**Product:** a cordless robot that cleans the floor of a private swimming pool

**Who needs it and why**
- Owners of small and mid-sized pools who don't want a hose or a mains cable in the water.
- Our buyer supplies garden and pool chains, which reopen the price every season. This is a low to mid-priced product: cost matters more than features, and returns for leaks would eat the margin.

**What it must do**
- Clean a 60 m² floor on one charge, turning back from walls by itself
- Run 1.75 h per charge
- Work down to 2.4 m, on slopes up to 12°
- Filter at least 6 m³/h on average over a charge, and hold back grit of 0.2 mm
- Hold 1.5 litres of debris, and keep it in when the robot stops or is lifted out; the water must drain
- Be emptied and rinsed without tools

**Limits**
- Mass: 4 kg at most
- Packing space: 400 × 350 × 200 mm. Anything taller may be packed loose if the customer can push it on by hand.
- Lifted by a hook on a pole, then by one hand: 80 N when full of water
- Chlorinated or salted water, and sun

**Electrical and safety**
- Rated 22.2 V, 33 W
- Uses our present charger: 25.2 V, 1.2 A, 5.5 × 2.1 mm barrel plug
- IP68
- With the robot closed, no child's finger may reach anything that turns under power. It stops when out of the water.

**Making it**
- 50,000 a year
- The maker is a plastics moulder with its own assembly benches.
- Seasonal staff assemble by hand, so every screw must be reached with a straight driver.
- The tool budget allows one set of tools, so left and right, or front and rear, should share pieces where they can.

# The design

**1. What the pool does to the robot**

I design for 2.7 m of water, an eighth over the brief: 26 kPa on everything sealed. Out of the water the worst load is 80 N at the grip. Under water the robot must stay down yet weigh little, because a slope acts on its sunk weight. I aim for 3.5 to 3.9 N, an estimate to be tested in a tank. At 12° that costs up to 3.9 × sin 12° = 0.8 N of thrust.

**2. A flooded hood round one dry pod**

Sealing the whole hood would enclose more than 5 litres, over 50 N of lift against 34 N of weight, so it would float. Instead the hood floods, and one pod of 137 × 119 × 70 mm (about 1.1 litres, 11 N of lift) holds motor, battery and boards. Two steel plates of 37 × 74 × 6 mm add 0.25 kg, or 2.4 N. Without them only about 1 N would hold the robot down.

The lid has ten screws and a 3 mm silicone cord in a 2.35 mm groove, a squeeze of 22 %. Pod and lid are PBT with 30 % glass, stiff enough to keep that squeeze between screws.

**3. The filter's own water pushes the robot**

Driven wheels would need about 5 N on the floor for 2 N of push at a friction of 0.4. That is more than the sunk weight, and they need another drive and more shaft seals. The pump already moves water, so I send it out of one end.

- Flow is about 8 m³/h, an estimate, less some 4 % at the intake bars. Through a nozzle of 2,150 mm² the other 7.7 m³/h leaves at 1.0 m/s, and 2.1 kg/s × 1.0 m/s gives about 2 N.
- With a front of about 0.05 m² and a drag coefficient of 1, 2 N balances at 0.28 m/s, or 17 m/min.
- The inlet is 126 mm wide. In 105 minutes it sweeps 0.126 × 17 × 105 = 225 m², nearly four times the floor.

**4. One motor, a propeller at each end**

To go back, the jet must change ends. Two motors would avoid driving an idle propeller, but they add a motor and its drive. They save no cell either, as the charger's 25.2 V fixes six in series. I use one 775-size motor with a double shaft and reverse it. Both propellers have the same hand: one blows its outlet flap open while the other sucks its own shut.

- Torque at 2,750 rpm, estimated: 0.031 N m for the blowing propeller, 0.046 for the idle one, 0.010 for the seals. The sum of 0.087 N m is the motor's rating; 0.18 is there at the 3 A limit.
- Power: 0.087 × 288 rad/s = 25 W, plus 8 W lost in the motor, makes 33 W.
- The motor's own ball bearings carry the shaft. Two M4 screws, 29 mm apart, hold it to a bulkhead inside the pod, so they stay dry. At peak torque each takes 0.18 / 0.029 = 6 N.
- Two lip seals close each shaft end. A grille with 5.5 mm slots covers each propeller from outside, and bars at most 5.3 mm apart guard its intake.

**5. Feeling the wall without a hole in the pod**

A timer doesn't know the pool's length, and bumper switches need wires at both ends. A paddle lies back in the passing water and rises when the robot stops. It turns a magnet, which a Hall switch reads through the pod's wall. A steel ball beside the magnet rights the paddle.

**6. Steering set by hand**

A steering motor would need another seal. Each end instead has a guide wheel in a fork that clicks in 5° steps to 20° either way. The guide wheels stand 1 mm above the floor, and the jet rocks the robot on to the leading one. With the front fork straight and the rear one a click aside, it runs out straight and returns on a bend of 139 / tan 5° = 1.6 m, so passes differ.

**7. Dirt stays, water leaves**

Water rises through a rubber-flapped inlet, a 180 micron screen and 8 mm of foam. The tray below the screen holds the debris. When the pump stops, the inlet flap falls shut. When the robot is lifted, two rubber drain flaps open under the front rim, behind mesh that keeps the dirt in.

**8. Lifting and opening**

The handle is a loop at the rear with about 37 mm behind the hood for hand or hook. Lifting tips it about its front bosses, so each rear screw takes 80 × 144 / (2 × 54) = 107 N. Two arched latches over the wheels join hood and tray. They swing out by hand; then the hood lifts off and the filter comes out.

**9. Materials and processes at 50,000 a year**

- *Injection moulding* for all rigid plastics: ASA for the hood and its covers (sun), ABS for the tray, acetal for wheels, forks and outlet flaps, PC-ABS for the springy latches. It asks for draft, even walls and few slides.
- *Pressing or transfer moulding* for pod seal, button, charge cap and drain flaps.
- *Die cutting* for mesh, foam, gaskets and inlet flap; *stamping* for ballast; *cold heading* for axles, whose clip grooves are then turned.
- *Shared tools:* latches, forks, wheels, nozzles, ducts and propellers are each one piece used twice. The outlet surrounds differ, as the nozzles sit at different heights.
- *Bought:* motor, 18650 cells, lip seals, O-rings, sealed charge socket, magnet, ball, pins, 316 stainless screws.

**10. Wires**

All wires stay in the pod. The main board's five plugs differ in pitch or number of pins. The lid's two leads have loops, so they can be plugged in before it is lowered.

**Assembly**

1. Slide the motor in through the rear port and screw it from the front one. Fit the seal carriers.
2. Fit ballast, main board and battery; lay in the seal, plug in the lid and screw it down. Test with air.
3. Add propellers, ducts and gaskets.
4. Fit paddle hub, arm and top panel to the shell, then the pod from below.
5. Push in both outlets until their barbs snap, and screw their tabs. Add handle and paddle.
6. Fit flaps, forks and wheels to the tray, then the filter.
7. Lower the upper unit, swing the latches shut and pin them.

**Service:** the owner reaches filter and tray by hand. A new battery is a workshop job: the pod must come out of the hood first.

**Check against the brief**

| Target | Verdict |
|---|---|
| 60 m² per charge, turning at walls | To be tested; the path is not planned |
| 1.75 h | Met with fresh cells, to be tested with aged ones. Cells of 2.6 Ah would give 22.2 V × 2.6 Ah / 33 W = 1.75 h, with nothing left for the boards or ageing. I use 3.4 Ah cells of the same size, which cost more and take at least 3.4 Ah / 1.2 A = 2.8 h to charge: 22.2 × 3.4 / 33 = 2.3 h, or 1.8 h if ageing takes a fifth, which is a guess and leaves only 5 %, so a run on aged cells must be timed |
| 2.4 m, IP68 | To be tested |
| 12° slope | To be tested; about 1.4 N of jet remains at 18 V, against 0.8 N |
| 6 m³/h | To be tested; about 6.7 passes the filter at 22.2 V, as the intake bars take some 4 % of the 8 and an eighth leaks in past the filter |
| 0.2 mm grit | Met for the water that passes the 0.18 mm mesh; what leaks in at the hood's seams is not filtered |
| 1.5 litres, kept in; drains | To be tested; about 2 litres estimated |
| No tools to empty | Met: two latches of 25 N at most open by hand, then hood and filter lift off |
| 4 kg | Met, 3.5 kg |
| Packing space | Met, 341 × 315 × 176 mm with the paddle packed loose |
| 80 N lift | To be tested through handle, shell and latches |
| Rating and charger | Met: 22.2 V, 33 W, six cells, matching socket |
| Chlorine, salt, sun | To be tested |
| Finger safety | Met from outside as drawn: 5.5 mm slots against the 5.6 mm probe for the youngest children (IEC 61032, probe 19). That leaves 0.1 mm, so moulded slots must be gauged, and narrowed if the probe enters; with the hood off, 5.3 mm between the intake bars |
| Stops in air | To be tested; two foils on the pod's wall sense water |
| 50,000 a year, shared tools | Met: no injection-moulded piece is used more than twice, so one cavity makes at most 100,000 a year, or 1,700 h at an estimated minute a shot. Rubber cures more slowly and needs several cavities |
| Straight drivers | Met: each screw has a straight way in at its step of assembly |
| Low to middle price | Not costed; pieces, tools and bench time must be priced before release, and the buyer asked for a target |

**Trade-offs I accept:** the idle propeller takes over half the torque. About 40 cm³ of air may stay under the shoulder. 
**Still open:** latch force may scatter from 9 to 25 N. The 80 N lift must be tried with latches at 9 N. If one opens, the shell's ridges and the latches' beads must both be made steeper, and opening by hand tried again, as the 25 N rises too.

**A risk I don't accept:** with the hood off, the propellers' intakes can be reached, and a hose may wet the water sensor that keeps the motor off while the owner rinses the hood. Eight bars round each intake would leave gaps of 12 mm, wide enough for a child's finger. Each duct therefore has twenty thinner ones, with no gap over 5.3 mm. They narrow the intake by an eighth. That raises its loss from about 0.5 to 0.7 kPa, out of the pump's 2 kPa, and takes about 4 % of the flow, to be measured in the 6 m³/h test.

design.py (build123d, millimetres) builds the pieces and their assembly, and ends with product, the parts list, where each made piece names the folder of its shop programs. Its other words: bodies: what moves as one, the first standing still; joins: how the copies of a body hold; joints: a tree, each at 0 in the pose drawn; after: joints that move first; holds_by: the pair that keeps a setting, or hand, or load; stops: copies that meet at the end of a range; followers: pushed along until they touch; rolls: how it runs on the floor; cables: drawn only; order: each copy with the way it comes from, and how far; show: about six seconds of the product at work; comes_out: pulls right out; along: threaded on before the wire is fixed; limbs: a latch, tab or flap that bends as part of its piece; yearly: how many are made in a year; spec: the ratings, loads, sizes and flows of such a product; turn: leaves its place by turning; drives: what moves each axis; tools: tool points with their payload. Part 1 of 3:

FILE: design.py
"""Cordless jet-driven pool floor cleaner. x runs across, y along the travel (handle at +y), z up from the floor."""

import math
from functools import cache

from build123d import *


X, Y, Z = Vector(1, 0, 0), Vector(0, 1, 0), Vector(0, 0, 1)
SIDES = (1, -1)
DRAFT = 1
WALL, HANDLE_WALL = 3, 3.6  # shell and panel; the handle, which lifts the robot full of water
BOSS, PILOT, CLEAR = 6.8, 2.3, 3.3  # for ST2.9 thread-forming screws
POD_PILOT = 2.5  # wider in the glass-filled pod, whose bosses would split
SMALL_BOSS, SMALL_PILOT = 5.4, 1.9  # for ST2.2 screws in the glass-filled lid

# The shell's creases, each as half a ring from the middle of the front round +x to the middle of the back
RIM_Z = 46
RIM = [(x, y, RIM_Z) for x, y in [(0, -170), (40, -169), (76, -165), (106, -156), (130, -139), (144, -113), (150, -81), (151, -46), (151, -10),
                                  (151, 24), (151, 55), (149, 84), (133, 111), (113, 139), (81, 159), (42, 167), (0, 169)]]
SKIRT_Z = [66, 66, 66, 66, 66, 69, 72, 72, 72, 72, 72, 72, 70, 68, 67, 67, 67]
LEDGE = [(0, -164, 71), (39, -163, 71), (74, -159, 71), (102, -150, 71), (125, -134.5, 72), (139, -110, 75), (144, -80, 78), (143.5, -46, 78), (143.5, -10, 78),
         (143.5, 24, 78), (144, 53, 78), (143, 82, 79), (129, 108, 77), (109, 135, 75), (78, 153, 73), (40, 161, 72), (0, 163, 72)]
VALLEY = [(0, -163.4, 73), (39, -162.4, 73), (73.5, -158.4, 73), (101.4, -149.5, 75), (123.5, -133.7, 77), (136.5, -109.5, 80), (140.5, -79.5, 85), (139.5, -46, 91),
          (137, -10, 96),
          (135, 23, 100), (133, 52, 101), (131, 81, 99), (120, 106, 94), (102, 130, 85), (73, 149, 77), (39, 159.8, 74), (0, 161.8, 74)]
RIDGE = [(0, -162.8, 75), (39, -161.8, 75), (73, -157.8, 75), (100.7, -149, 79), (122.5, -133.2, 88), (135, -109, 91), (139, -79, 98), (137.5, -46, 113),
         (132.5, -10, 126),
         (129, 22, 132), (126, 52, 133), (122.5, 80, 132), (114.5, 106, 129), (95, 125.5, 102), (69, 146, 82), (38, 158.6, 76), (0, 160.6, 76)]
CREASE = [(0, -162, 78), (39, -161, 78), (72, -157, 79), (98, -148, 88), (117.5, -131, 110), (126, -107, 127), (128, -78, 136), (126, -46, 140), (123, -10, 141),
          (120, 21, 141), (117, 51, 141), (113, 78, 141), (106, 104, 140), (86, 120, 115), (64, 142, 89), (36, 156.5, 80), (0, 159, 79)]
CHEEK = [2, 2, 3, 3.6, 3, 1.5, 0.5, 0.3, 0.3, 0.3, 0.3, 0.3, 0.3, 0, 0, 0, 0]  # how far the band under the shoulder swells
SHOULDER = [(0, -141, 151), (34, -140, 151), (64, -137, 151), (89, -130.5, 151), (106, -117, 151), (114, -97.5, 151), (116, -72, 151), (116, -43, 151),
            (114, -10, 151),
            (112, 20, 151), (109, 48, 151), (105, 73, 152), (97, 94, 153), (81, 107, 154), (58, 112.5, 157), (31, 115.5, 158.5), (0, 116.5, 158.5)]
BROW = [(0, -129, 155), (31, -128, 155), (58, -124, 155), (80, -116, 155), (95, -105, 156), (103, -89, 156), (105, -67, 157), (105, -41, 157), (104, -10, 157),
        (102, 19, 157), (101, 46, 158), (98, 70, 158), (92, 89, 158), (79, 102, 158), (56, 107.5, 159), (30, 110, 160), (0, 111, 160)]
SEAM = [(0, -120, 157), (29, -119, 157), (54, -116, 157), (74, -109, 157), (88, -98, 157), (94, -83, 157.5), (96, -63, 158), (96, -39, 158.5), (95, -10, 159),
        (94, 18, 159), (92.5, 44, 159), (90.5, 67, 159), (87, 85, 159), (76, 97, 159), (54, 102, 159.7), (29, 104.5, 160.5), (0, 105, 160.5)]
GAP = 0.3  # between covers
DECK_Z, STEP_Z = 150, 141  # floor under the top panel and step under the handle
HANDLE_Y = -17
STEP = [(93.6, HANDLE_Y), (92, 45), (87.5, 80), (83, 98), (75, 130), (145, 130), (145, HANDLE_Y)]
CROWN_Z, CROWN_SAG = 170, 7

# The handle's edges, each from its front end to the middle of the grip
HANDLE_FOOT_IN = [(95.4, HANDLE_Y + GAP, 141.4), (94.5, 18, 141.5), (92.8, 50, 141.6), (89, 82, 141.6), (81.5, 112, 146), (68, 138, 157), (49, 150, 161),
                  (24, 153, 162), (0, 153.5, 162)]
HANDLE_TOP_IN = [(96.4, HANDLE_Y + GAP, 158.7), (95.4, 18, 158.8), (93.7, 50, 159.3), (90, 82, 161), (82.8, 113, 165), (69.5, 140, 169.5), (50, 153, 172),
                 (25, 156, 173), (0, 156.5, 173)]
HANDLE_BROW = [(104.3, HANDLE_Y + GAP, 157), (102, 18, 157.2), (100.5, 50, 158), (96.5, 84, 160), (88.5, 115.5, 165), (74, 143.5, 170), (53, 159.5, 173),
               (26.5, 162.5, 174), (0, 163, 174)]
HANDLE_SHOULDER = [(114.5, HANDLE_Y + GAP, 151), (112, 18, 151), (109, 52, 151.5), (103, 86, 154), (92.5, 118, 160.5), (78, 146.5, 167), (55.5, 164.5, 170.5),
                   (27.5, 168.5, 171.5), (0, 169, 171.5)]
HANDLE_FOOT_OUT = [(123.3, HANDLE_Y + GAP, 141.4), (120, 18, 141.5), (116.6, 53, 141.6), (111, 87, 141.6), (97, 119, 146), (80, 148, 156), (57, 166.5, 159),
                   (28.5, 170.5, 160), (0, 171, 160)]
HANDLE_SCREWS = [(s * x, y) for s in SIDES for x, y in ((103.5, 18), (98.5, 72))]
HANDLE_VENTS = [(s * x, y) for s in SIDES for x, y in ((106, 38), (69, 149))]
LINER_FROM, LINER_T = 118, 2.8  # from there back the grip's underside is closed

# Top panel and what stands in it
BUTTON_D, CAP_D, CAP_X, CAP_Z = 23, 30, -35, 172
GAUGE_Y, GAUGE_L, GAUGE_W = -39, 41, 10
GAUGE_TICKS, TICK_X, TICK_D = [GAUGE_Y + (k - 1.5) * 9.5 for k in range(4)], 11, 2.6
VENT_D, VENT_W, VENT_H, VENT_ANGLES = 25.4, 8, 3, (155, 205)  # air vents in the collar under the charge cap
PANEL_SCREWS = [(s * x, y) for s in SIDES for x, y in ((72, -90), (70, 82))]
TRIM_W, TRIM_T, TRIM_STATIONS = [16, 16, 16, 16, 15, 13.5, 12, 11.5, 8], 1.4, 9

# Outlets: trapezoids as (half width below, half width above, bottom, top, radius below, radius above)
PUMP_Y, PUMP_Z = -2, 113  # middle of the pump
MOUTH, BUTT = 148.5, 106  # from there to each nozzle's face and to each duct's end
GASKET_T, GASKET_GAP = 4, 2.5  # the foam between duct and surround, free and squeezed
NOZZLE_Z = {-1: 109.5, 1: 119.5}
OUTLET = {-1: (65.5, 88.5, 72.5, 141.5, 20, 4), 1: (50.5, 98, 80, 156.5, 10, 29)}
DISH = {-1: (59, 78.5, 81, 138, 14, 2.5), 1: (46, 83, 88, 148, 12, 21)}
DISH_SAG = 3
FLAP = (40, 21, -20.5, 20.5, 4, 2.5)
FLAP_PIN_Z, FLAP_PIN_DEPTH, FLAP_PIN_D, FLAP_PIN_L, FLAP_OPEN, KNUCKLE = 18, 4, 2, 45, 70, 17  # hinge
FRAME_T = 2.2
TAB_X, TAB_Y, TAB_Z, TAB_T = 56, 102, 134, 3  # tabs of the surrounds
BARB_X, BARB_DROP = {-1: 47, 1: 40}, {-1: 1.15, 1: 1.35}  # barbs near the surrounds' lower corners, and how far they hang under the rim
BARB_W, BARB_L, BARB_H, BARB_PLAY = 8, 2.6, 5, 0.05

# Wheels and latches
WHEEL_D, WHEEL_W, WHEEL_X, SPOKES, SPOKE_W, BLOCKS, BLOCK_W = 85, 27, 129, 6, 7.5, 20, 8.4
SPOKE_LINE = [(11, 17.5), (17, 17.5, 10), (29, 24, 10), (36.5, 24)]  # behind each spoke's arched face, as (radius, distance from the wheel's inner side, bend)
AXLE_Z, AXLE_D, AXLE_FROM, AXLE_L, AXLE_HEAD = WHEEL_D / 2, 8, 118.5, 25.8, (12, 2.4)
ARCH_Z, WELL_R, WELL_X, FENDER_R, FENDER_X, LIP_R, LIP_X = 44, 46, 125, 57, 153, 51.5, 156
GUIDE_D, GUIDE_DRUM, GUIDE_W, GUIDE_TRAIL, GUIDE_SWING, GUIDE_PIN_L = 38, 32, 22, 4, 20, 30
GUIDES = {"front": (-136, 31), "rear": (139, 29)}  # place and radius of each pocket
# The guide wheels stand 1 higher than the main wheels. The jet rocks the robot on to the leading one, which steers alone
GUIDE_Z = GUIDE_D / 2 + 1
FORK_D, STEM_D, SOCKET_Z, STOP_R, STOP_D, STOP_PLAY = 44, 8, 55, 13, 4, 0.15
# Each fork is set by hand, and a spring finger holds it in a notch of the tray. The front one is set straight, the rear one a click aside: a bend of 1.6 m
CLICK, NOTCH_R, NOTCH_DEPTH, DETENT_AT, DETENT_ROOT, DETENT_T, DETENT_PRESS = 5, 22.3, 0.8, 110, 66, 2.4, 0.05
LATCH_X, LATCH_Z, LATCH_Y, LATCH_W, LATCH_FACE, LATCH_OPEN = 144.5, 39.3, 67, 17.4, 157.3, 30
CATCH_Z, CATCH_Y, BEAD_X, FINGER_ROOT, RIDGE_H = 80, 61, 146, 52, 1.2  # the ledges that the latch's shoulders snap over
RIDGE_FLANK, BEAD_FLANK, RIDGE_R, BEAD_R = 50, 55, 4.5, 0.5  # slopes of the faces that keep a latch shut; radii of the lead-in and the bead's tip
FINGER_GIVE = 12  # the arch bends with each finger, which so turns about a point this far behind its root

# Tray: sections as (how far inside the rim, height)
TRAY_WALL, FLOOR_Z, FLANGE_Z, UPSTAND_Z = 3, 13, 43.3, 60
TRAY_SIDE = [(38, FLOOR_Z), (31, 14.2), (25.5, 18), (21.3, 23.3), (18.2, 29.5), (15.8, 36.3), (14, FLANGE_Z)]
INLET_L, INLET_W, INLET_Y, NECK_Z, INLET_OPEN = 126, 35, 3, 26, 70
BAR_Y, BAR_Z, BAR_T, BAR_SPACER, INLET_FLAP_T = INLET_Y + 25, NECK_Z + 1.25, 2.4, 5.6, 1.5  # the bar that clamps the inlet flap
BAR_SCREWS = [(x, BAR_Y) for x in (-44, 0, 44)]
DRAIN_AT, DRAIN_TURN, DRAIN_W, DRAIN_DROP, DRAIN_LEAN, DRAIN_PEGS = (64, -148), 7, 56, 26, 25, (-15, 15)
DRAIN_Z, DRAIN_HINGE, DRAIN_OPEN, DRAIN_SCREEN = -16, 6.2, 15, (55, 20)  # middle of the windows under the flange, the flap's free band, and the mesh
LEDGE_T, MESH_T, FOAM_T, GRID_T = 2.5, 0.3, 8, 2.4  # filter stack
FRAME_Z = UPSTAND_Z + LEDGE_T
GRID_Z = FRAME_Z + MESH_T + FOAM_T
SEAT_X, SEAT_Y, SEAT_WALL = 116, 53.6, 2.4  # the filter's seat round each wheel well
FILTER_RIBS = (3, 6, 11, 13)  # places on the rim at which the shell holds the filter down

# Paddle
PIVOT_Y, PIVOT_Z, PADDLE_LEAN, PADDLE_T, TANG_T = -7, 149.5, 43, 4, 4
HUB_D, HUB_FROM, HUB_TO, HUB_SHAFT, TANG_W = 14, -120, -103.5, 8, 10
ARM_FROM, ARM_TO, ARM_L, ARM_W, ARM_FLAT = -89, -79, 44, 9, 2.85  # counterweight and magnet arm

# Sealed pod
POD_X, POD_W, POD_L, POD_R, POD_WALL = 3, 130, 112, 12, 3.5
POD_BOTTOM, POD_RIM = 76.5, 143
POD_FLOOR, LID_Z, CONSOLE_Z = POD_BOTTOM + POD_WALL, POD_RIM + POD_WALL, 163
SEAL_OUT, SEAL_D, GROOVE = 3.9, 3, 2.35
LID_SCREWS = [(POD_X + s * x, PUMP_Y + y) for s in SIDES for x, y in ((75.5, 0), (69, 60), (69, -60), (44, 66.5), (44, -66.5))]
POD_SCREWS = [(POD_X + s * 57, PUMP_Y + e * 77) for s in SIDES for e in SIDES]
MOTOR_D, MOTOR_L, MOTOR_PILOT, MOTOR_BOSS, MOTOR_HOLES, SHAFT_D = 42, 66, 17.5, 4.5, 29, 5  # 775-size can motor
MOTOR_SHIFT, MOTOR_TAGS, TAG_L = 3.5, 32, 6  # it lies so far behind the pod's middle; its two terminals
MOTOR_FACE, BULKHEAD_T, PILOT_SEAT = MOTOR_L / 2 - MOTOR_SHIFT, 3.2, MOTOR_PILOT + 0.25
PORT, CARRIER_T, CARRIER_SCREW, POSTS = 66, 3, 28.5, [(s * 29, e * 16.5) for s in SIDES for e in SIDES]
PORT_D, GLAND_D, GLAND_L, GLAND_LEAD, PORT_BOSS = 43.1, 45.9, 2.7, 1.7, 51.8  # for a 42.5 x 2 O-ring
LIP_SEAL_D, LIP_SEAL_W = 12, 5
DUCT_D, DUCT_FROM, DUCT_PLATE, PROP_D, PROP_AT, PROP_L, BLADES = 56, 85, (92, 66), 54, 85, 9, 3
STUB_D, SHAFT_FLAT, PROP_WASHER = 4, 1.5, 1  # the shaft's stepped ends
GRILLE_PITCH, GRILLE_BAR = 7, 1.5
CELL_D, CELL_L, CELL_PITCH, PACK_X, PACK_Z = 18.4, 65, 19.6, 44.5, 111.5
BOARD_T, BOARD_R, MAIN_X, MAIN_Z, MAIN_SIZE, MAIN_HOLES = 1.6, 3, -41, 99, (35, 96), [(s * 12.5, e * 43) for s in SIDES for e in SIDES]
DISPLAY_Z, DISPLAY_SIZE, DISPLAY_Y = 156, (35, 75), -19
DISPLAY_HOLES = [(s * 13, e * 13) for s in SIDES for e in SIDES] + [(12, -51)]
PACK_SIZE, PACK_POST, PACK_HOLES = (38, 56), 6, [(0, s * CELL_PITCH / 2) for s in SIDES]
ELECTRODE, ELECTRODE_Y, ELECTRODE_Z = (36, 30, 0.1), 24, 120
BALLAST, BALLAST_HOLES = (37, 74, 6), (-22, 22)
# Each lead has a kind of JST plug of its own: (place on its board, pitch)
MAIN_PLUGS = {"battery": ((7, 30), 3.96), "motor": ((7, 18), 2.5), "charger": ((3.3, 44), 2), "display": ((11.5, -27), 2), "electrodes": ((-12.5, -14), 1.5)}
DISPLAY_PLUG = (-11, -36)
PACK_PLUGS = {"output": ((-7, 22), 2.5), "cells": ((13.5, 0), 2.5), "thermistor": ((11, -23), 1.25)}


def tan(degrees):
    return math.tan(math.radians(degrees))


def turned(x, y, degrees):
    c, s = math.cos(math.radians(degrees)), math.sin(math.radians(degrees))
    return x * c - y * s, x * s + y * c


def peg(at, d, length, way=Z, draft=DRAFT):
    """A round boss or core pin, d across at its root."""
    root = Plane(at, z_dir=way)
    return Solid.make_cone(d / 2, d / 2 - length * tan(draft), length, root) if draft else Solid.make_cylinder(d / 2, length, root)


def bore(at, d, length, way=Z):
    return peg(at, d, length, way, 0)


def pilot(at, depth, way=Z, d=PILOT):
    """A thread-forming screw's hole with its lead-in."""
    return spun([(0, 0), (d / 2 + 0.35, 0), (d / 2 + 0.04, 0.5), (d / 2 + 0.04 - depth * tan(0.55), depth), (0, depth)]).moved(Plane(at, z_dir=way).location)


def brick(x0, x1, y0, y1, z0, z1):
    return Solid.make_box(abs(x1 - x0), abs(y1 - y0), abs(z1 - z0), Plane((min(x0, x1), min(y0, y1), min(z0, z1))))


def shape(points, r=0):
    """A flat outline with rounded corners; a third number gives a corner its own radius."""
    clockwise = sum(a[0] * b[1] - b[0] * a[1] for a, b in zip(points, points[1:] + points[:1])) < 0
    face = Face(Wire.make_polygon([p[:2] for p in (points[::-1] if clockwise else points)]))
    for x, y, *own in points:
        if radius := own[0] if own else r:
            face = face.fillet_2d(radius, [face.vertices().sort_by_distance((x, y, 0))[0]])
    return face


def oblong(w, l, r=0, x=0, y=0):
    return shape([(x - w / 2, y - l / 2), (x + w / 2, y - l / 2), (x + w / 2, y + l / 2), (x - w / 2, y + l / 2)], r)


def pad(face, start, end, draft=DRAFT, on=Plane.XY):
    """The outline drawn from one height to another, narrowing by the draft on its way."""
    solid = Solid.extrude(face, Z * abs(end - start))
    if draft:
        solid = solid.draft([f for f in solid.faces() if abs(f.normal_at().Z) < 0.5], Plane.XY, draft)
    return (solid if end > start else solid.mirror(Plane.XY)).moved(on.location * Location((0, 0, start)))


def spun(profile):
    """A profile of (radius, z) turned about Z."""
    return Solid.revolve(shape(profile).moved(Plane.XZ.location), 360, Axis.Z)


def sector(r0, r1, start, end):
    """A part of a flat ring, between two angles."""
    arc = lambda r: [turned(r, 0, a) for a in (start, (start + end) / 2, end)]
    inner, outer = arc(r0), arc(r1)
    return Face(Wire([Edge.make_three_point_arc(*outer), Edge.make_line(outer[2], inner[2]), Edge.make_three_point_arc(*inner[::-1]), Edge.make_line(inner[0], outer[0])]))


def both(solid):
    return [solid, solid.mirror(Plane.YZ)]


def mix(a, b, share):
    return [Vector(p) * (1 - share) + Vector(q) * share for p, q in zip(a, b)]


def inset(half, by, rise=0, z=None):
    """Half a ring moved inward in plan and raised, or laid at the height z."""
    half = [Vector(p) for p in half]
    ways = [X, *(b - a for a, b in zip(half, half[2:])), -X]
    steps = by if isinstance(by, list) else [by] * len(half)
    moved = [p + Vector(-w.Y, w.X, 0).normalized() * step + Z * rise for p, w, step in zip(half, ways, steps)]
    return moved if z is None else [Vector(p.X, p.Y, z) for p in moved]


def half_ring(half):
    half = [Vector(p) for p in half]
    return Edge.make_spline(half, [X * half[1].X, X * -half[-2].X], parameters=list(range(len(half))), scale=False)


def ring(half):
    return Wire(both(half_ring(half)))


def rounded(face, *corners):
    """The face with the corners nearest each (x, y, radius) rounded, and their mirror images."""
    for x, y, r in corners:
        face = face.fillet_2d(r, [face.vertices().sort_by_distance((s * x, y, 0))[0] for s in SIDES])
    return face


def sewn(faces):
    solid = Solid(Shell(faces)).fix()
    return solid if solid.volume > 0 else Solid(solid.wrapped.Reversed())


def ring_body(*bands):
    """A solid through half rings and their mirror images. A band of more than two rings is smooth; bands meet in creases."""
    faces = [Face(ring(bands[0][0])), Face(ring(bands[-1][-1]))]
    for band in bands:
        if max(Vector(p).Z for r in band for p in r) - min(Vector(p).Z for r in band for p in r) < 1e-6:
            outer, inner = sorted(band, key=lambda r: Vector(r[0]).Y)
            faces.append(Face(ring(outer), [ring(inner)]))
        else:
            faces += both(Shell.make_loft([Wire([half_ring(r)]) for r in band], ruled=len(band) == 2).face())
    return sewn(faces)


def steps(rings):
    return list(zip(rings, rings[1:]))


def rail(half):
    """A U-shaped edge from its end at +x to the middle, and on to its mirror image."""
    half = [Vector(p) for p in half]
    points = half + [Vector(-p.X, p.Y, p.Z) for p in half[-2::-1]]
    return Edge.make_spline(points, parameters=list(range(len(points))))


def rail_body(edges):
    """A solid whose section is the polygon through these edges."""
    walls = [Face.make_surface_from_curves(a, b) for a, b in zip(edges, edges[1:] + edges[:1])]
    return sewn(walls + [Face(Wire.make_polygon([e @ end for e in edges])) for end in (0, 1)])


def trapezoid(size, grow=0, z=0):
    """The eight sides and corners of a rounded trapezoid, each as five (x, z), from the upper corner at +x downward and round."""
    low, high, bottom, top, r_low, r_high = size
    lean = math.degrees(math.atan2(low - high, top - bottom))
    upper = (high - r_high * tan(45 - lean / 2), top - r_high, r_high + grow, 90, lean)
    lower = (low - r_low * tan(45 + lean / 2), bottom + r_low, r_low + grow, lean, -90)
    arcs = [[(cx + turned(r, 0, a + (b - a) * k / 4)[0], cz + turned(r, 0, a + (b - a) * k / 4)[1] + z) for k in range(5)] for cx, cz, r, a, b in (upper, lower)]
    arcs += [[(-x, h) for x, h in arc[::-1]] for arc in arcs[::-1]]
    runs = [[(a[-1][0] + (b[0][0] - a[-1][0]) * k / 4, a[-1][1] + (b[0][1] - a[-1][1]) * k / 4) for k in range(5)] for a, b in zip(arcs, arcs[1:] + arcs[:1])]
    return [part for pair in zip(arcs, runs) for part in pair]


def trapezoid_face(size, grow=0, z=0):
    parts = [part[::-1] for part in trapezoid(size, grow, z)][::-1]
    return Face(Wire([Edge.make_three_point_arc(p[0], p[2], p[4]) if k % 2 else Edge.make_line(p[0], p[4]) for k, p in enumerate(parts)]))


def draped(parts, depth):
    """An outline of (x, z) laid on the surface y = depth(x, z), or on the plane y = depth."""
    return [Edge.make_spline([(x, depth(x, z) if callable(depth) else depth, z) for x, z in part], parameters=list(range(5))) for part in parts]


def sagging(a, b, sag):
    """The outline midway between two draped ones, moved along y."""
    return [Edge.make_spline([(p @ (k / 4) + q @ (k / 4)) / 2 + Y * sag for k in range(5)], parameters=list(range(5))) for p, q in zip(a, b)]


def draped_body(rings, ends="ring", sags={}):
    """A solid through draped outlines: a closed "ring", a "plug" capped by its first and last outline, or a "strip" of open outlines.
    sags: the bands that curve, and how far."""
    faces = []
    for k, (a, b) in enumerate(steps(rings if ends == "plug" else rings + rings[:1])):
        faces += Shell.make_loft([Wire(r) for r in (a, sagging(a, b, sags[k]), b)]).faces() if k in sags else [Face.make_surface_from_curves(p, q)
            for p, q in zip(a, b)]
    if ends == "plug":
        faces += [Face(Wire(rings[k])) for k in (0, -1)]
    if ends == "strip":
        faces += [Face.make_surface_from_curves(*(Edge.make_line(rings[a][k] @ t, rings[b][k] @ t) for a, b in ((0, 1), (3, 2)))) for k, t in ((0, 0), (-1, 1))]
    return sewn(faces)


# ---- Shell and its covers

def flank():
    """Rings of the rounded flank between the ledge and the long crease."""
    guide = [LEDGE, mix(LEDGE, VALLEY, 0.5), VALLEY, mix(VALLEY, RIDGE, 0.5), mix(VALLEY, RIDGE, 0.85)]
    guide = [guide[0], mix(guide[1], mix(LEDGE, guide[3], 0.4), 0.3), mix(VALLEY, mix(guide[1], guide[3], 0.5), 0.3), guide[3], guide[4]]
    over = mix(RIDGE, CREASE, 0.25)
    return [guide, [guide[-1], mix(RIDGE, mix(guide[-1], over, 0.5), 0.5), over], [over, CREASE]]


@cache
def skin(under=0):
    """The shell's outer body, or the body that lies so far under it."""
    side = lambda half: inset(half, under * 0.95, -under * 0.35)
    foot = inset(RIM, under, z=RIM_Z - bool(under))
    skirt = inset([(x, y, z) for (x, y, _), z in zip(RIM, SKIRT_Z)], 0.8 + under, -under * 0.4)
    cheek = inset(mix(CREASE, SHOULDER, 0.5), [-c for c in CHEEK])
    shoulder, brow = inset(SHOULDER, under * 0.65, -under * 0.8), inset(BROW, under * 0.25, -under)
    inner = inset(mix(BROW, SEAM, 1.5), 0, -under)
    ledge = inset(LEDGE, under * 0.9, -under * 0.5)
    flanks = [[side(r) for r in band] for band in flank()]
    flanks[0][0] = ledge
    return ring_body([foot, skirt], [skirt, ledge], *flanks, [side(CREASE), side(cheek), shoulder], [shoulder, brow], [brow, inner], [inner, inset(SEAM, 12, z=164)])


def arch(r, bottom):
    """A wheel arch in (y, z), its legs spread for draft."""
    y, z = turned(r, 0, 2)
    foot = y + (ARCH_Z + z - bottom) * tan(2)
    return Face(Wire([Edge.make_three_point_arc((y, ARCH_Z + z), (0, ARCH_Z + r), (-y, ARCH_Z + z)),
                      *Wire.make_polygon([(-y, ARCH_Z + z), (-foot, bottom), (foot, bottom), (y, ARCH_Z + z)], False).edges()]))


def leaning(face, x0, x1, lean0=0, lean1=0, taper=0):
    """An outline in (y, z) drawn along x between two faces that lean outward going up, by so many degrees."""
    x = lambda x, lean, z: x + (z - ARCH_Z) * tan(lean)
    between = shape([(x(x0, lean0, 0), 0), (x(x1, lean1, 0), 0), (x(x1, lean1, 120), 120), (x(x0, lean0, 120), 120)])
    return pad(face, x1 + 5, x0 - 5, taper, Plane.YZ).intersect(pad(between, -100, 100, 0, Plane.XZ)).solid()


def fender(under):
    r, top, bottom = FENDER_R - under, CATCH_Z - 1.2 - under, RIM_Z - bool(under)
    y = math.sqrt(r ** 2 - (top - ARCH_Z) ** 2)
    edges = Wire.make_polygon([(-y, top), (under - 66, top), (under - 74, bottom), (74 - under, bottom), (66 - under, top), (y, top)], False).edges()
    return leaning(Face(Wire([Edge.make_three_point_arc((y, top), (0, ARCH_Z + r), (-y, top)), *edges])), 120, FENDER_X - under, 0, -DRAFT)


def handle_step(under):
    outline = Face(shape(STEP).outer_wire().offset_2d(under, Kind.INTERSECTION)) if under else shape(STEP)
    lean = 30 * tan(DRAFT)
    return pad(Face(outline.outer_wire().offset_2d(lean, Kind.INTERSECTION)), STEP_Z + 30, STEP_Z - under)


@cache
def shell_body(under=0):
    recess = ring_body([inset(SEAM, -under, z=DECK_Z - under), inset(SEAM, -under - 3 * GAP, z=DECK_Z + 20)])
    return skin(under).fuse(*both(fender(under))).cut(recess).cut(*both(handle_step(under)))


@cache
def outlet_tool(end):
    """The outlet's opening, just through the shell's wall."""
    prism = pad(trapezoid_face(OUTLET[end], 0.75 if end > 0 else 0.5), -end * 172, -end * 109, 0.55, Plane.XZ)
    return prism.cut(skin(WALL + 1)).solids().sort_by(SortBy.VOLUME)[-1]


def wheel_cutout():
    return pad(arch(WELL_R + 1, RIM_Z - 5), 145, 162, 0, Plane.YZ)


def paddle_bore():
    return peg((-110, PIVOT_Y, PIVOT_Z), HUB_SHAFT + 0.7, 26, X, 0.55)


def driver_way():
    """A notch in the deck, under panel and handle, through which a straight driver reaches the arm's screw."""
    return pad(oblong(20, 9, 0, 88, PIVOT_Y), DECK_Z + 1, PIVOT_Z - 4)


def surround_screws(end):
    return [(s * TAB_X, PUMP_Y + end * TAB_Y - 6 * (end > 0)) for s in SIDES]


def filter_rib(k):
    """Hangs from the shell's wall, and keeps suction from lifting the filter's frame off the tray."""
    at, inward = Vector(RIM[k]), inset(RIM, 1)[k] - Vector(RIM[k])
    rib = pad(oblong(14, 2.6, 0, 11.5), 125, GRID_Z + GRID_T, 0.55).moved(Location((at.X, at.Y, 0), (0, 0, math.degrees(math.atan2(inward.Y, inward.X)))))
    return rib.intersect(skin(WALL / 2)).solid()


def make_shell():
    under_deck = DECK_Z - WALL
    stop_y, stop_z = turned(ARM_W / 2, -20, PADDLE_LEAN)
    tabs = surround_screws(-1) + surround_screws(1)
    with BuildPart() as shell:
        add(shell_body())
        add(shell_body(WALL), mode=Mode.SUBTRACT)
        add(both(leaning(arch(LIP_R, 40), FENDER_X - 2, LIP_X, 0, -DRAFT).split(Plane.XY.offset(RIM_Z))))
        add([outlet_tool(-1), outlet_tool(1), *both(wheel_cutout())], mode=Mode.SUBTRACT)
        # ledges with a ridge that the latches snap over
        foot = BEAD_X + BEAD_R * tan(RIDGE_FLANK / 2) + 0.1
        crest = foot + RIDGE_H / tan(RIDGE_FLANK)
        catch = shape([(141, CATCH_Z - 2), (152.2, CATCH_Z - 2), (152.1, CATCH_Z - 0.7), (crest + 1.3, CATCH_Z + RIDGE_H, RIDGE_R), (crest, CATCH_Z + RIDGE_H),
                       (foot, CATCH_Z), (141, CATCH_Z)])
        add([c for e in SIDES for c in both(pad(catch, e * CATCH_Y - 4, e * CATCH_Y + 4, 0, Plane.XZ))])
        add([rib for k in FILTER_RIBS for rib in both(filter_rib(k))])
        # bosses for the pod and the surrounds
        add([peg((x, y, DECK_Z - 1), BOSS + 0.4, 10) for x, y in POD_SCREWS] + [peg((x, y, DECK_Z - 1), BOSS + 0.4, DECK_Z - 1 - LID_Z, -Z) for x, y in POD_SCREWS])
        add([peg((x, y, under_deck + 1), BOSS + 0.4, under_deck + 1 - TAB_Z, -Z) for x, y in tabs])
        # two bearings for the paddle's shaft and two stops for its arm
        lug = shape([(PIVOT_Y - 7, STEP_Z - 1), (PIVOT_Y + 7, STEP_Z - 1), (PIVOT_Y + 6.6, PIVOT_Z + 6.6, 6), (PIVOT_Y - 6.6, PIVOT_Z + 6.6, 6)])
        add(pad(lug, HUB_TO + 0.3, HUB_TO + 2.9, 0, Plane.YZ).intersect(pad(oblong(2.9, 20, 0, HUB_TO + 1.6, PIVOT_Y), STEP_Z - 1, 158, 1.5)).solid())
        add(bore((-92.6, PIVOT_Y, PIVOT_Z), 13, ARM_FROM - 0.3 + 92.6, X))
        add([pad(oblong(9.6, 3.6, 0, -83, PIVOT_Y + s * (stop_y + 1.6)), under_deck + 1, PIVOT_Z + stop_z) for s in SIDES])
        # opening for the pod's lid and the arm
        opening = shape([(-78, -72, 12), (82, -72, 12), (82, 68, 14), (-78, 68, 14), (-78, PIVOT_Y + 13, 0), (ARM_FROM - 0.3, PIVOT_Y + 13, 0),
                         (ARM_FROM - 0.3, PIVOT_Y - 13, 0), (-78, PIVOT_Y - 13, 0)])
        add([pad(opening, under_deck - 0.5, DECK_Z + 0.5, 0), paddle_bore(), driver_way()], mode=Mode.SUBTRACT)
        add([pilot((x, y, LID_Z), 11) for x, y in POD_SCREWS] + [pilot((x, y, TAB_Z), 11) for x, y in tabs]
            + [bore((x, y, under_deck - 1), CLEAR, 5) for x, y in PANEL_SCREWS] + [bore((x, y, STEP_Z - 4), CLEAR, 5) for x, y in HANDLE_SCREWS], mode=Mode.SUBTRACT)
    return shell.part


def crown(x, y):
    """Height of the top panel."""
    u, v = (x / 85) ** 2, ((y + 4) / 100) ** 2
    return CROWN_Z - CROWN_SAG * (u + v - 0.7 * u * v)


def on_crown(half, rise=0):
    return [Vector(p.X, p.Y, crown(p.X, p.Y) + rise) for p in half]


@cache
def panel_body(under=0):
    edge, chamfer = inset(SEAM, 0.45 + under * 0.8, -under * 0.7), inset(SEAM, 6.5 + under * 0.3)
    dome = [on_crown([p * share for p in chamfer], -under) for share in (1, 0.8, 0.6, 0.4, 0.2)]
    middle = [Vector(p.X * 0.05, p.Y * 0.05, CROWN_Z - under) for p in chamfer]
    return ring_body([inset(SEAM, 0.3 + under * 0.8, z=DECK_Z - bool(under)), edge], [edge, dome[0]], dome + [middle])


def trim_rails(spread=0):
    """The U-shaped trim's section: three edges of its underside, then three of its face."""
    widths = [w + spread for w in TRIM_W] + [8] * 8
    outer, chamfer, inner = inset(SEAM, 0.45 - 8 * spread, -5 * spread), on_crown(inset(SEAM, 6.5)), on_crown(inset(SEAM, widths))
    section = [(outer, -TRIM_T), (chamfer, -TRIM_T), (inner, -TRIM_T)]
    section += [(inset(inner, 0.1), 4), (outer, 9)] if spread else [(inner, 0.3), (chamfer, 0.3), (outer, 0.3)]
    ends = [[Vector(p.X, p.Y, p.Z + rise) for p in half[TRIM_STATIONS - 1::-1]] for half, rise in section]
    return [rail([Vector(half[0].X, SEAM[TRIM_STATIONS - 1][1] + spread, half[0].Z), *half[1:]]) for half in ends]


def trim_body(spread=0):
    """The trim with its tips rounded on the inside, or the recess that it lies in."""
    tip = SEAM[TRIM_STATIONS - 1][1]
    corner = brick(80, 93, tip - 8, tip + 5, 150, 175).cut(peg((93.5, tip - 8.5, 149), 16.8 + 2 * spread, 27, Z, -DRAFT if spread else DRAFT))
    return rail_body(trim_rails(spread)).cut(*both(corner))


TRIM_PEGS = [(s * x, y) for s in SIDES for x, y in ((29, -109), (80, -92), (87.5, -39))]


def make_top_trim():
    with BuildPart() as trim:
        add(trim_body())
        add([peg((x, y, crown(x, y) - 0.8), 2.4, 4, -Z) for x, y in TRIM_PEGS])
    return trim.part


def shaft_slot():
    """The way of the paddle's shaft through handle and panel."""
    return pad(shape([(PIVOT_Y - 5.2, 135), (PIVOT_Y + 5.2, 135), (PIVOT_Y + 4.6, PIVOT_Z + 4.7, 4), (PIVOT_Y - 4.6, PIVOT_Z + 4.7, 4)]), -101, -88, 0, Plane.YZ)


def make_top_panel():
    with BuildPart() as panel:
        add(panel_body())
        add(panel_body(WALL), mode=Mode.SUBTRACT)
        add(trim_body(0.15), mode=Mode.SUBTRACT)
        add(peg((CAP_X, 0, crown(CAP_X, 0) - 1.8), CAP_D, CAP_Z - crown(CAP_X, 0) + 1.8))
        add([peg((x, y, crown(x, y) - 1.5), BOSS + 0.4, crown(x, y) - 1.5 - DECK_Z, -Z) for x, y in PANEL_SCREWS])
        add([bore((0, 0, 160), BUTTON_D + 0.4, 15), peg((CAP_X, 0, 160), VENT_D + 0.3, 15), pad(oblong(GAUGE_W + 0.4, GAUGE_L + 0.4, GAUGE_W / 2, 0, GAUGE_Y), 160, 175, 0)],
            mode=Mode.SUBTRACT)
        # the hood's air leaves round the pod's tower and under the cap's rim
        vent = pad(oblong(8, VENT_W, 0, CAP_D / 2 - 1), CAP_Z + 1, CAP_Z - VENT_H)
        add([vent.moved(Location((CAP_X, 0, 0), (0, 0, a))) for a in VENT_ANGLES], mode=Mode.SUBTRACT)
        # the gauge's four ticks
        add([bore((TICK_X, y, crown(TICK_X, y) - 0.35), TICK_D, 2) for y in GAUGE_TICKS], mode=Mode.SUBTRACT)
        add([pilot((x, y, DECK_Z), 8.5) for x, y in PANEL_SCREWS] + [bore((x, y, 155), 2.6, 10) for x, y in TRIM_PEGS], mode=Mode.SUBTRACT)
        # notch for the paddle's shaft and its bearing
        add([shaft_slot(), bore((-92.9, PIVOT_Y, PIVOT_Z), 13.6, 8, X)], mode=Mode.SUBTRACT)
    return panel.part


def handle_rails(under=0):
    """Half edges of the handle's section from the inner foot over the top to the outer foot, so far under its face."""
    out = [Vector(b[0] - a[0], b[1] - a[1], 0).normalized() for a, b in zip(HANDLE_FOOT_IN, HANDLE_FOOT_OUT)]
    moved = lambda half, across, up: [Vector(p) + w * across + Z * up for p, w in zip(half, out)]
    return [moved(HANDLE_FOOT_IN, under * 0.85, 0), moved(HANDLE_TOP_IN, under * 0.85, -under), moved(HANDLE_BROW, -under * 0.3, -under),
            moved(HANDLE_SHOULDER, -under * 0.7, -under * 0.7), moved(HANDLE_FOOT_OUT, -0.05 - under, 1.2), moved(HANDLE_FOOT_OUT, -under, 0)]


def handle_body(under):
    return rail_body([rail(half) for half in handle_rails(under)])


def paddle_notch():
    return pad(shape([(-131, HANDLE_Y - 2), (HUB_TO + 3.8, HANDLE_Y - 2), (HUB_TO + 3.8, PIVOT_Y + 10.5), (-131, PIVOT_Y + 10.5)]), 170, 135)


def make_handle():
    with BuildPart() as handle:
        add(rail_body([rail(half) for half in handle_rails() + handle_rails(HANDLE_WALL)[::-1]]))
        # bosses, and the wall behind the paddle's notch
        within = handle_body(HANDLE_WALL / 2)
        add([peg((x, y, 160), BOSS + 0.6, 160 - STEP_Z, -Z).intersect(within.fuse(brick(-110, 110, 5, 80, STEP_Z - 1, 145))).solid() for x, y in HANDLE_SCREWS])
        add(pad(oblong(40, 3, 0, -110, PIVOT_Y + 11), 160, 142.5, 0.6).intersect(within).solid())
        # posts that the grip's liner is cemented against
        posts = [peg((s * p.X, p.Y, 176), 3.6, 22, -Z) for p in mix(HANDLE_FOOT_IN, HANDLE_FOOT_OUT, 0.5)[5:] for s in SIDES if s > 0 or p.X]
        add([post.intersect(within).solid().cut(liner_body(-25, LINER_T)) for post in posts])
        add(paddle_notch(), mode=Mode.SUBTRACT)
        add(shaft_slot(), mode=Mode.SUBTRACT)
        add([pilot((x, y, STEP_Z), 11) for x, y in HANDLE_SCREWS] + [bore((x, y, 150), 2, 25) for x, y in HANDLE_VENTS], mode=Mode.SUBTRACT)
    return handle.part


def liner_body(low, high, wider=0):
    """A strip between the handle's inner walls, from low to high above their feet."""
    foot_in, top_in, _, shoulder, lip, _ = handle_rails(HANDLE_WALL)
    up = lambda a, b, h: [p + (q - p) * (h / 10) for p, q in zip(a, b)]
    section = [(up(foot_in, top_in, h + 1), up(lip, shoulder, h)) for h in (low, high)]
    halves = [mix(section[0][0], section[0][1], -wider), mix(section[1][0], section[1][1], -wider), mix(section[1][1], section[1][0], -wider),
              mix(section[0][1], section[0][0], -wider)]
    return rail_body([rail(half) for half in halves]).intersect(brick(-120, 120, LINER_FROM, 190, 130, 190)).solid()


def make_grip_liner():
    # closes the underside of the grip
    with BuildPart() as liner:
        add(liner_body(0, LINER_T))
    return liner.part


# ---- Outlets

def facing(end, under=0):
    """The surface of the front (-1) or rear (1) outlet, or one so far under it: y for each x and z."""
    if end < 0:
        return lambda x, z: -164.2 + 0.2 * (z - 72) + 0.001 * (z - 72) ** 2 + (x / 85) ** 2 * 7.5 + under
    return lambda x, z: 159 - 0.56 * (z - 80) + 0.0004 * (z - 80) ** 2 - (x / 70) ** 2 * (12.5 - 0.045 * (z - 80)) - under


def hood(end, grow):
    return trapezoid(FLAP, grow, NOZZLE_Z[end])


def hood_root(end, under=0):
    """The surface on which the nozzle's hood meets the dish."""
    def depth(x, z):
        up = (z - NOZZLE_Z[end] + 26) / 52
        back = 1 + up * (5 + 7 * math.tanh((x / 22) ** 2)) if end < 0 else 1 + 30 * up + 3 * (x / 45) ** 2
        return PUMP_Y + end * (MOUTH - FRAME_T - back - under)
    return depth


def surround_rings(end):
    """Outlines round the surround's section: rim, dish, hood, bore, collar and back."""
    face, butt = PUMP_Y + end * (MOUTH - FRAME_T), PUMP_Y + end * (BUTT + GASKET_GAP)
    return [draped(trapezoid(OUTLET[end], -0.1), facing(end, 0.3)), draped(trapezoid(DISH[end]), facing(end, 0.3)), draped(hood(end, 5.9), hood_root(end)),
            draped(hood(end, 5), face), draped(hood(end, 2.6), face), draped(hood(end, 3), butt), draped(hood(end, 5), butt),
            draped(hood(end, 5.5), hood_root(end, 3)), draped(hood(end, 7.4), hood_root(end, 2.6)), draped(trapezoid(DISH[end], 2.2), facing(end, 2.9)),
            draped(trapezoid(OUTLET[end]), facing(end, 3))]


def surround_front(end, beyond=3):
    """All that lies before the middle of the surround's dish."""
    rings = [draped(trapezoid(OUTLET[end], beyond), end * 230), draped(trapezoid(OUTLET[end], beyond), facing(end, 1.6)),
             draped(trapezoid(DISH[end], 1.1), facing(end, 1.6)),
             draped(hood(end, 6.6), hood_root(end, 1.3)), draped(hood(end, 4.3), hood_root(end, 1.3)), draped(hood(end, 3.8), PUMP_Y + end * (MOUTH - FRAME_T - 1))]
    return draped_body(rings, "plug", {2: -end * DISH_SAG})


def barb_room(end):
    """What lies under the surround's rim and before the barb at +x: the shell's wall, with a little play."""
    room = pad(oblong(BARB_W + 4, 2.8, 0, BARB_X[end], OUTLET[end][2] - 1.4), -end * 175, -end * 145, 0.55, Plane.XZ)
    return room.cut(skin(WALL + BARB_PLAY)).solid()


def surround_barb(end):
    """Snaps behind the shell's wall, and holds the surround's lower edge in against the push of the duct's gasket."""
    x, bottom = BARB_X[end], OUTLET[end][2]
    back, tip, top = facing(end, 3)(x, bottom), bottom - BARB_DROP[end], bottom + BARB_H
    side = shape([(back + end * 3, tip - 0.05), (back - end * 0.3, tip + 0.02), (back - end * BARB_L, bottom + 0.3), (back - end * BARB_L, bottom + 2),
                  (facing(end, 2)(x, top), top), (back + end * 3, top)])
    width = pad(oblong(BARB_W, 20, 0, x, bottom), -back - end * 3, -back + end * 9, DRAFT, Plane.XZ)
    return pad(side, 0, 2 * x, 0, Plane.YZ).intersect(width).solid().cut(surround_front(end)).cut(barb_room(end)).solid()


def surround(end):
    with BuildPart() as part:
        add(draped_body(surround_rings(end), sags={1: -end * DISH_SAG, 8: -end * DISH_SAG}))
        # tabs that are screwed to the shell from below
        for x, y in surround_screws(end):
            root = facing(end, 1)(x, TAB_Z)
            tab = pad(oblong(11, TAB_T + 2 * abs(root - y) * tan(0.6), 0, x, TAB_Z - TAB_T / 2), -root, -(y - end * 5), 0.6, Plane.XZ)
            add(tab.cut(surround_front(end)))
        add(both(surround_barb(end)))
        add([bore((x, y, TAB_Z - 5), CLEAR, 7) for x, y in surround_screws(end)], mode=Mode.SUBTRACT)
    return part.part


def front_trim_pegs(d, length):
    """They locate the trim while its cement sets."""
    return [peg((s * x, facing(-1, -0.3)(x, z), z), d, length, Y) for s in SIDES for x, z in ((35, 77), (78.5, 125))]


def make_front_surround():
    with BuildPart() as part:
        add(surround(-1))
        add(front_trim_pegs(2.5, 5), mode=Mode.SUBTRACT)
    return part.part


def make_rear_surround():
    return surround(1)


def outlet_trim_rings(end, under=0.3, proud=-0.9, wider=0):
    edges = [(trapezoid(OUTLET[end], wider - 0.1), under), (trapezoid(DISH[end], -wider), under), (trapezoid(DISH[end], 0.1 - wider), proud),
             (trapezoid(OUTLET[end], wider - 0.2), proud)]
    return [draped(parts[1:6] if end < 0 else parts, facing(end, depth)) for parts, depth in edges]


def make_front_trim():
    with BuildPart() as trim:
        add(draped_body(outlet_trim_rings(-1), "strip"))
        add(front_trim_pegs(2.2, 2.8))
    return trim.part


def make_rear_trim():
    with BuildPart() as trim:
        add(draped_body(outlet_trim_rings(1)))
    return trim.part


def flap_pin_hole(d):
    return bore((-40, FLAP_PIN_Z, -FLAP_PIN_DEPTH), d, 80, X)


def make_nozzle():
    """The flap's frame and seat; z points out of the robot from its face, y up."""
    with BuildPart() as nozzle:
        add(pad(trapezoid_face(FLAP, 5), -FRAME_T, 0, 12))
        add(pad(trapezoid_face(FLAP, 2.55), -FRAME_T, -10))
        add(pad(trapezoid_face(FLAP, 0.6), 0, -3.5), mode=Mode.SUBTRACT)
        # the seat runs round sides and bottom, and leaves room for the flap's knuckle
        add(pad(trapezoid_face(FLAP, -1.8), -10, -3), mode=Mode.SUBTRACT)
        add(pad(trapezoid_face(FLAP, 0.5), -3, -7.2).intersect(brick(-40, 40, FLAP_PIN_Z - 3.2, 30, -9, 0)).solid(), mode=Mode.SUBTRACT)
        lug = shape([(FLAP_PIN_Z - 2.7, -7.3), (FLAP_PIN_Z + 3.8, -7.3), (FLAP_PIN_Z + 3.8, -1.5), (FLAP_PIN_Z - 2.6, -1.5, 2.4)])
        add([c.intersect(pad(trapezoid_face(FLAP, 1.5), 0, -10, 0)).solid() for c in both(pad(lug, KNUCKLE + 0.3, 30, 0, Plane.YZ))])
        add(flap_pin_hole(FLAP_PIN_D - 0.06), mode=Mode.SUBTRACT)
    return nozzle.part


def flap_bore():
    """From both ends of the knuckle, narrowest in its middle."""
    return both(peg((KNUCKLE + 1, FLAP_PIN_Z, -FLAP_PIN_DEPTH), FLAP_PIN_D + 0.6, KNUCKLE + 1, -X, 0.55))

def make_outlet_flap():
    """In the nozzle's frame."""
    low, _, bottom, *_ = FLAP
    notch = FLAP_PIN_Z - 4
    with BuildPart() as flap:
        add(pad(trapezoid_face(FLAP), -3.5, -1.5).intersect(brick(-50, 50, -30, FLAP_PIN_Z, -5, 0)).solid())
        add(both(pad(shape([(KNUCKLE, notch), (22.5, notch), (30, notch - 7), (30, 30), (KNUCKLE, 30)]), -5, 0, 0)), mode=Mode.SUBTRACT)
        add(bore((-KNUCKLE, FLAP_PIN_Z, -FLAP_PIN_DEPTH), 5, 2 * KNUCKLE, X))
        # raised border, whose upper bar stops the flap, and the lip below
        border = pad(trapezoid_face(FLAP, -1), -2, 0.1, 2).cut(pad(trapezoid_face((*FLAP[:4], 5, 4), -3.2), 1, -3, 2))
        add([border.intersect(brick(-50, 50, -30, notch - 3.5, -5, 5)).solid(), pad(oblong(2 * KNUCKLE - 2, 2, 0.5, 0, FLAP_PIN_Z - 3.25), -2, 0.1, 0)])
        add(pad(oblong(2 * low - 9, 2.4, 1, 0, bottom + 2.1), -2, 2.2, 3))
        with BuildSketch(Plane.XY.offset(-1.5)):
            with BuildLine():
                Line((0, -0.5), (0, notch))
            trace(line_width=1)
            for s in SIDES:
                with BuildLine():
                    Spline((0, 0), (s * 5, -1.2), (s * 12, -7), (s * 30, -14))
                trace(line_width=1)
        extrude(amount=0.7)
        add(flap_bore(), mode=Mode.SUBTRACT)
    return flap.part


# ---- Tray, wheels, latches and filter

def level(by, z):
    return inset(RIM, by, z=z)


def oval(l, w, z, y=INLET_Y):
    return Wire.make_ellipse(l / 2, w / 2, Plane((0, y, z)))


def neck(wall, past=0):
    """The inlet's throat, or the body that lies so far round it."""
    size = lambda z: (INLET_L + 2 * wall - (z - FLOOR_Z) * 0.5, INLET_W + 2 * wall - (z - FLOOR_Z) * 0.45, z)
    return Solid.make_loft([oval(*size(FLOOR_Z - 1)), oval(*size(NECK_Z + past))], True)


def wheel_well(wall, bottom=0, to=165):
    return leaning(arch(WELL_R + wall + (to - 140) * tan(0.6), bottom), WELL_X - wall, to, DRAFT, -DRAFT, 0.6)


def guide_place(y):
    """Each fork trails toward its own end of the robot."""
    return Location((0, y, 0), (0, 0, 180 * (y > 0)))


def guide_pocket(y, r, wall):
    return peg((0, y, 0), 2 * (r + wall + 0.6), FLANGE_Z + wall * 0.9)


def drain_place(side):
    """The drain flap's own frame: on the flange's underside, its seat at y = 0."""
    return Location((side * DRAIN_AT[0], DRAIN_AT[1], FLANGE_Z), (0, 0, side * DRAIN_TURN))


def drain_slope(wall):
    """The top and the foot of the drain's seat in (y, z), or of the face so far behind it."""
    deep = 36
    return (wall * 1.05, wall * 0.9), (wall * 1.05 + (deep + wall) * tan(DRAIN_LEAN), -deep)


def drain_seat(side, wall):
    top, foot = drain_slope(wall)
    profile = shape([top, foot, (-12 - wall, foot[1]), (-12 - wall, top[1])])
    ends = pad(oblong(DRAIN_W + 2 * wall + 3.4, 80), foot[1], 5, 1.5)
    return pad(profile, -40, 40, 0, Plane.YZ).intersect(ends).solid().moved(drain_place(side))


def drain_windows(side):
    return [pad(oblong(14, 13, 2, x, DRAIN_Z), 14, -16, 0.7,
                Plane.XZ).moved(Location((side * DRAIN_AT[0] + x * 0.01, DRAIN_AT[1] + 1 + side * x * tan(DRAIN_TURN), FLANGE_Z))) for x in (-17, 0, 17)]


def drain_screen_place(side):
    """Over the three windows, inside the tray."""
    top, foot = (Vector(side * 1.5, y, z) for y, z in drain_slope(TRAY_WALL))
    return drain_place(side) * Plane(top + (foot - top) * ((DRAIN_Z - top.Z) / (foot.Z - top.Z)), X, X.cross(foot - top)).location


def filter_seat():
    """The upstand runs on round a wheel well, so that the filter's frame lies on it without a break."""
    u = lambda more: oblong(50 + more, 2 * (SEAT_Y + more), 0, SEAT_X + 25 - more / 2)
    return pad(u(SEAT_WALL), UPSTAND_Z, FLOOR_Z, -0.55).cut(pad(u(0), UPSTAND_Z + 0.1, FLOOR_Z - 1, 0.55), pad(oblong(60, 140, 0, 170), FLOOR_Z - 1, UPSTAND_Z + 1, 0))


def tray_room(wall):
    """What the tray holds, or the body that reaches into its walls."""
    side = [level(by + wall * share, z + wall * math.sqrt(1 - share ** 2)) for (by, z), share in zip(TRAY_SIDE, (0, 0.4, 0.8, 0.95, 0.99, 0.995, 1))]
    room = ring_body(side, [side[-1], level(TRAY_SIDE[-1][0] + wall - 0.4 * wall / TRAY_WALL + (TRAY_WALL - wall) * 0.2, UPSTAND_Z + 1)])
    return room.cut(*both(wheel_well(wall)), neck(wall, 0), *(guide_pocket(y, r, wall) for y, r in GUIDES.values()), *(drain_seat(s, wall) for s in SIDES))


def latch_lugs():
    lug = shape([(134, FLANGE_Z + 1), (134, LATCH_Z - 3.6), (LATCH_X + 3.6, LATCH_Z - 3.6, 3.4), (LATCH_X + 3.8, FLANGE_Z + 1)])
    places = [e * LATCH_Y + s * (LATCH_W / 2 + 1.9) for e in SIDES for s in SIDES]
    return [c for y in places for c in both(pad(lug, y - 2, y + 2, 0, Plane.XZ).intersect(pad(oblong(30, 3.2, 0, 142, -y), FLANGE_Z + 1, 30, 1.5)).solid())]


def latch_pin_holes():
    return [c for e in SIDES for c in both(bore((LATCH_X, e * (LATCH_Y - 13), LATCH_Z), 2.94, 26, Y * e))]


def steering_slot(y):
    """The arc in which a fork's peg swings, with play at its sides; its ends are the stops."""
    swing = GUIDE_SWING - math.degrees((STOP_PLAY - 0.02) / STOP_R)
    ends = [turned(STOP_R, 0, a) for a in (-swing, 0, swing)]
    return Face(Wire([Edge.make_three_point_arc(*ends)]).offset_2d(STOP_D / 2 + STOP_PLAY)).moved(guide_place(y))


def detent_vee(r):
    """A right-angled tooth or notch whose point lies on +x at that radius."""
    return [(r - 1.5, -1.5), (r - 0.15, -0.15), (r - 0.15, 0.15), (r - 1.5, 1.5)]


def steering_notches(y):
    """An arc under the pocket's roof with a notch for each setting, and a lead-in for the fork's finger."""
    arc = spun([(NOTCH_R, FLANGE_Z + 1), (NOTCH_R, FORK_Z + 1.2), (NOTCH_R + 1.2, FORK_Z), (NOTCH_R + 2.6, FORK_Z), (NOTCH_R + 2.7, FLANGE_Z + 1)])
    arc = arc.intersect(pad(sector(15, 30, DETENT_AT - GUIDE_SWING - CLICK, DETENT_AT + GUIDE_SWING + CLICK), FLANGE_Z + 2, FORK_Z - 1)).solid()
    notch = pad(shape(detent_vee(NOTCH_R + NOTCH_DEPTH)), FORK_Z - 1, FLANGE_Z, 0)
    for a in range(-GUIDE_SWING, GUIDE_SWING + 1, CLICK):
        arc = arc.cut(notch.rotate(Axis.Z, DETENT_AT + a))
    return arc.moved(guide_place(y))


def make_tray():
    by = TRAY_SIDE[-1][0]
    top = [(by, FLANGE_Z), (0.36, FLANGE_Z), (0.3, RIM_Z), (3.4, RIM_Z), (3.6, RIM_Z + 3), (5.3, RIM_Z + 3), (5.5, RIM_Z), (by - 0.2, RIM_Z), (by + 0.1, UPSTAND_Z)]
    with BuildPart() as tray:
        add(ring_body([level(*row) for row in TRAY_SIDE], *steps([level(*row) for row in top])))
        add(both(wheel_well(TRAY_WALL - 0.2, RIM_Z - 1, FENDER_X - WALL - 0.4)) + latch_lugs())
        add(tray_room(TRAY_WALL).cut(*both(filter_seat())), mode=Mode.SUBTRACT)
        add([*both(wheel_well(0)), neck(0, 1), *(guide_pocket(y, r, 0) for y, r in GUIDES.values()), *(drain_seat(s, 0) for s in SIDES)], mode=Mode.SUBTRACT)
        add([w for s in SIDES for w in drain_windows(s)], mode=Mode.SUBTRACT)
        # axle bosses, steering sockets, the inlet flap's shelf and the drain flaps' pegs
        add(both(peg((WELL_X - 1, 0, AXLE_Z), 14, 9, X)) + [peg((0, y, RIM_Z - 1), 14, SOCKET_Z - RIM_Z + 1) for y, _ in GUIDES.values()])
        add([steering_notches(y) for y, _ in GUIDES.values()])
        shelf = FLOOR_Z + TRAY_WALL - 1
        add([pad(oblong(124, 2.2, 1, 0, BAR_Y), shelf, NECK_Z)] + [peg((x, y, shelf), BOSS + 0.4, NECK_Z - shelf) for x, y in BAR_SCREWS])
        add([peg((x, y, NECK_Z), BAR_SPACER, BAR_Z - NECK_Z) for x, y in BAR_SCREWS])
        add([pilot((x, y, BAR_Z), BAR_Z - shelf - 1, -Z) for x, y in BAR_SCREWS], mode=Mode.SUBTRACT)
        add([peg((x, -6.5, 1), 3.6, 7.5, -Z, 0.55).moved(drain_place(s)) for s in SIDES for x in DRAIN_PEGS])
        # ribs that stiffen the floor and keep settled dirt from sliding to the inlet
        ribs = [oblong(2.2, 196, 1, s * x, -4) for s in SIDES for x in (76, 100)] + [oblong(200, 2.2, 1, 0, y) for y in (-92, -52, 56, 88)]
        add([pad(rib, shelf, shelf + 12) for rib in ribs])
        # the two dotted strips behind the inlet, moulded with the floor
        edge = lambda x: INLET_Y + INLET_W / 2 * math.sqrt(1 - (2 * x / INLET_L) ** 2)
        strip = shape([(4, edge(4) + 1.5, 1.5), (30, edge(30) + 1.5), (58, edge(58) + 3, 1), (58, 24, 2), (52, 31, 2), (4, 31, 3)])
        add(both(pad(strip, FLOOR_Z + 1, FLOOR_Z - 0.5, 3)))
        add([bore((s * x, edge(x) + 4.4, FLOOR_Z - 1), 1.6, 2.2) for s in SIDES for x in (7 + 3.4 * k for k in range(15))], mode=Mode.SUBTRACT)
        add(both(bore((WELL_X - 5, 0, AXLE_Z), AXLE_D - 0.09, 15, X)) + latch_pin_holes()
            + [bore((0, y, FLANGE_Z - 1), STEM_D + 0.4, 15) for y, _ in GUIDES.values()]
            + [pad(steering_slot(y), FLANGE_Z - 1, RIM_Z + 1, 0) for y, _ in GUIDES.values()], mode=Mode.SUBTRACT)
    return tray.part


def make_inlet_flap():
    with BuildPart() as flap:
        with BuildSketch(Plane.XY.offset(NECK_Z)):
            add(shape([(-63, INLET_Y + 31, 3), (-63, INLET_Y - 11, 6), (-30, INLET_Y - 19.5, 60), (30, INLET_Y - 19.5, 60), (63, INLET_Y - 11, 6),
                       (63, INLET_Y + 31, 3)]))
            with Locations(*BAR_SCREWS):
                Circle(BAR_SPACER / 2 + 0.2, mode=Mode.SUBTRACT)
        extrude(amount=INLET_FLAP_T)
    return flap.part


def make_flap_bar():
    with BuildPart() as bar:
        with BuildSketch():
            RectangleRounded(120, 9, 3)
        extrude(amount=BAR_T, taper=2)
        with Locations(*[(x, 0, BAR_T) for x, _ in BAR_SCREWS]):
            Hole(CLEAR / 2)
    return bar.part


def make_drain_flap():
    """Hangs from two pegs under the flange, and hinges in a thin band above its fins. Suction holds it on its seat, and the water's weight opens it."""
    drop, seat = DRAIN_DROP, lambda down: down * tan(DRAIN_LEAN)
    sheet = [(0, 0), (seat(drop), -drop), (seat(drop) - 2.1, -drop), (seat(DRAIN_HINGE) - 2.1, -DRAIN_HINGE), (seat(DRAIN_HINGE - 0.6) - 1.3, 0.6 - DRAIN_HINGE),
             (seat(2.4) - 1.3, -2.4), (-10, -2.4), (-10, 0)]
    with BuildPart() as flap:
        add(pad(shape(sheet), -DRAIN_W / 2, DRAIN_W / 2, 0, Plane.YZ))
        fin = shape([(seat(DRAIN_HINGE) - 1, -DRAIN_HINGE - 0.2), (seat(drop) - 2, -drop + 2), (4, -drop + 3, 4), (-3, -16, 14), (-10.5, -DRAIN_HINGE - 1.4),
                     (-10.5, -DRAIN_HINGE - 0.2)])
        add([pad(fin, x - 0.8, x + 0.8, 0, Plane.YZ) for x in (10 * k - 20 for k in range(5))])
        add([peg((x, -6.5, 0), 7, 6, -Z) for x in DRAIN_PEGS])
        add([bore((x, -6.5, 0), 2.8, 6, -Z) for x in DRAIN_PEGS], mode=Mode.SUBTRACT)
    return flap.part


def make_drain_screen():
    # 180 micron polyester mesh, which keeps the dirt in while the tray drains
    with BuildPart() as screen:
        with BuildSketch():
            RectangleRounded(*DRAIN_SCREEN, 3)
        extrude(amount=MESH_T)
    return screen.part


CAP_LEG, CAP_CATCH = 6, 6.3  # width of the wheel cap's legs, and how deep their barbs lie


def cap_windows():
    """The wheel cap's barbs snap into them."""
    return both(pad(oblong(2.8, CAP_LEG + 1.4, 0, 9.4), 0, WHEEL_W - 7 - CAP_CATCH + 0.05, 0.6))
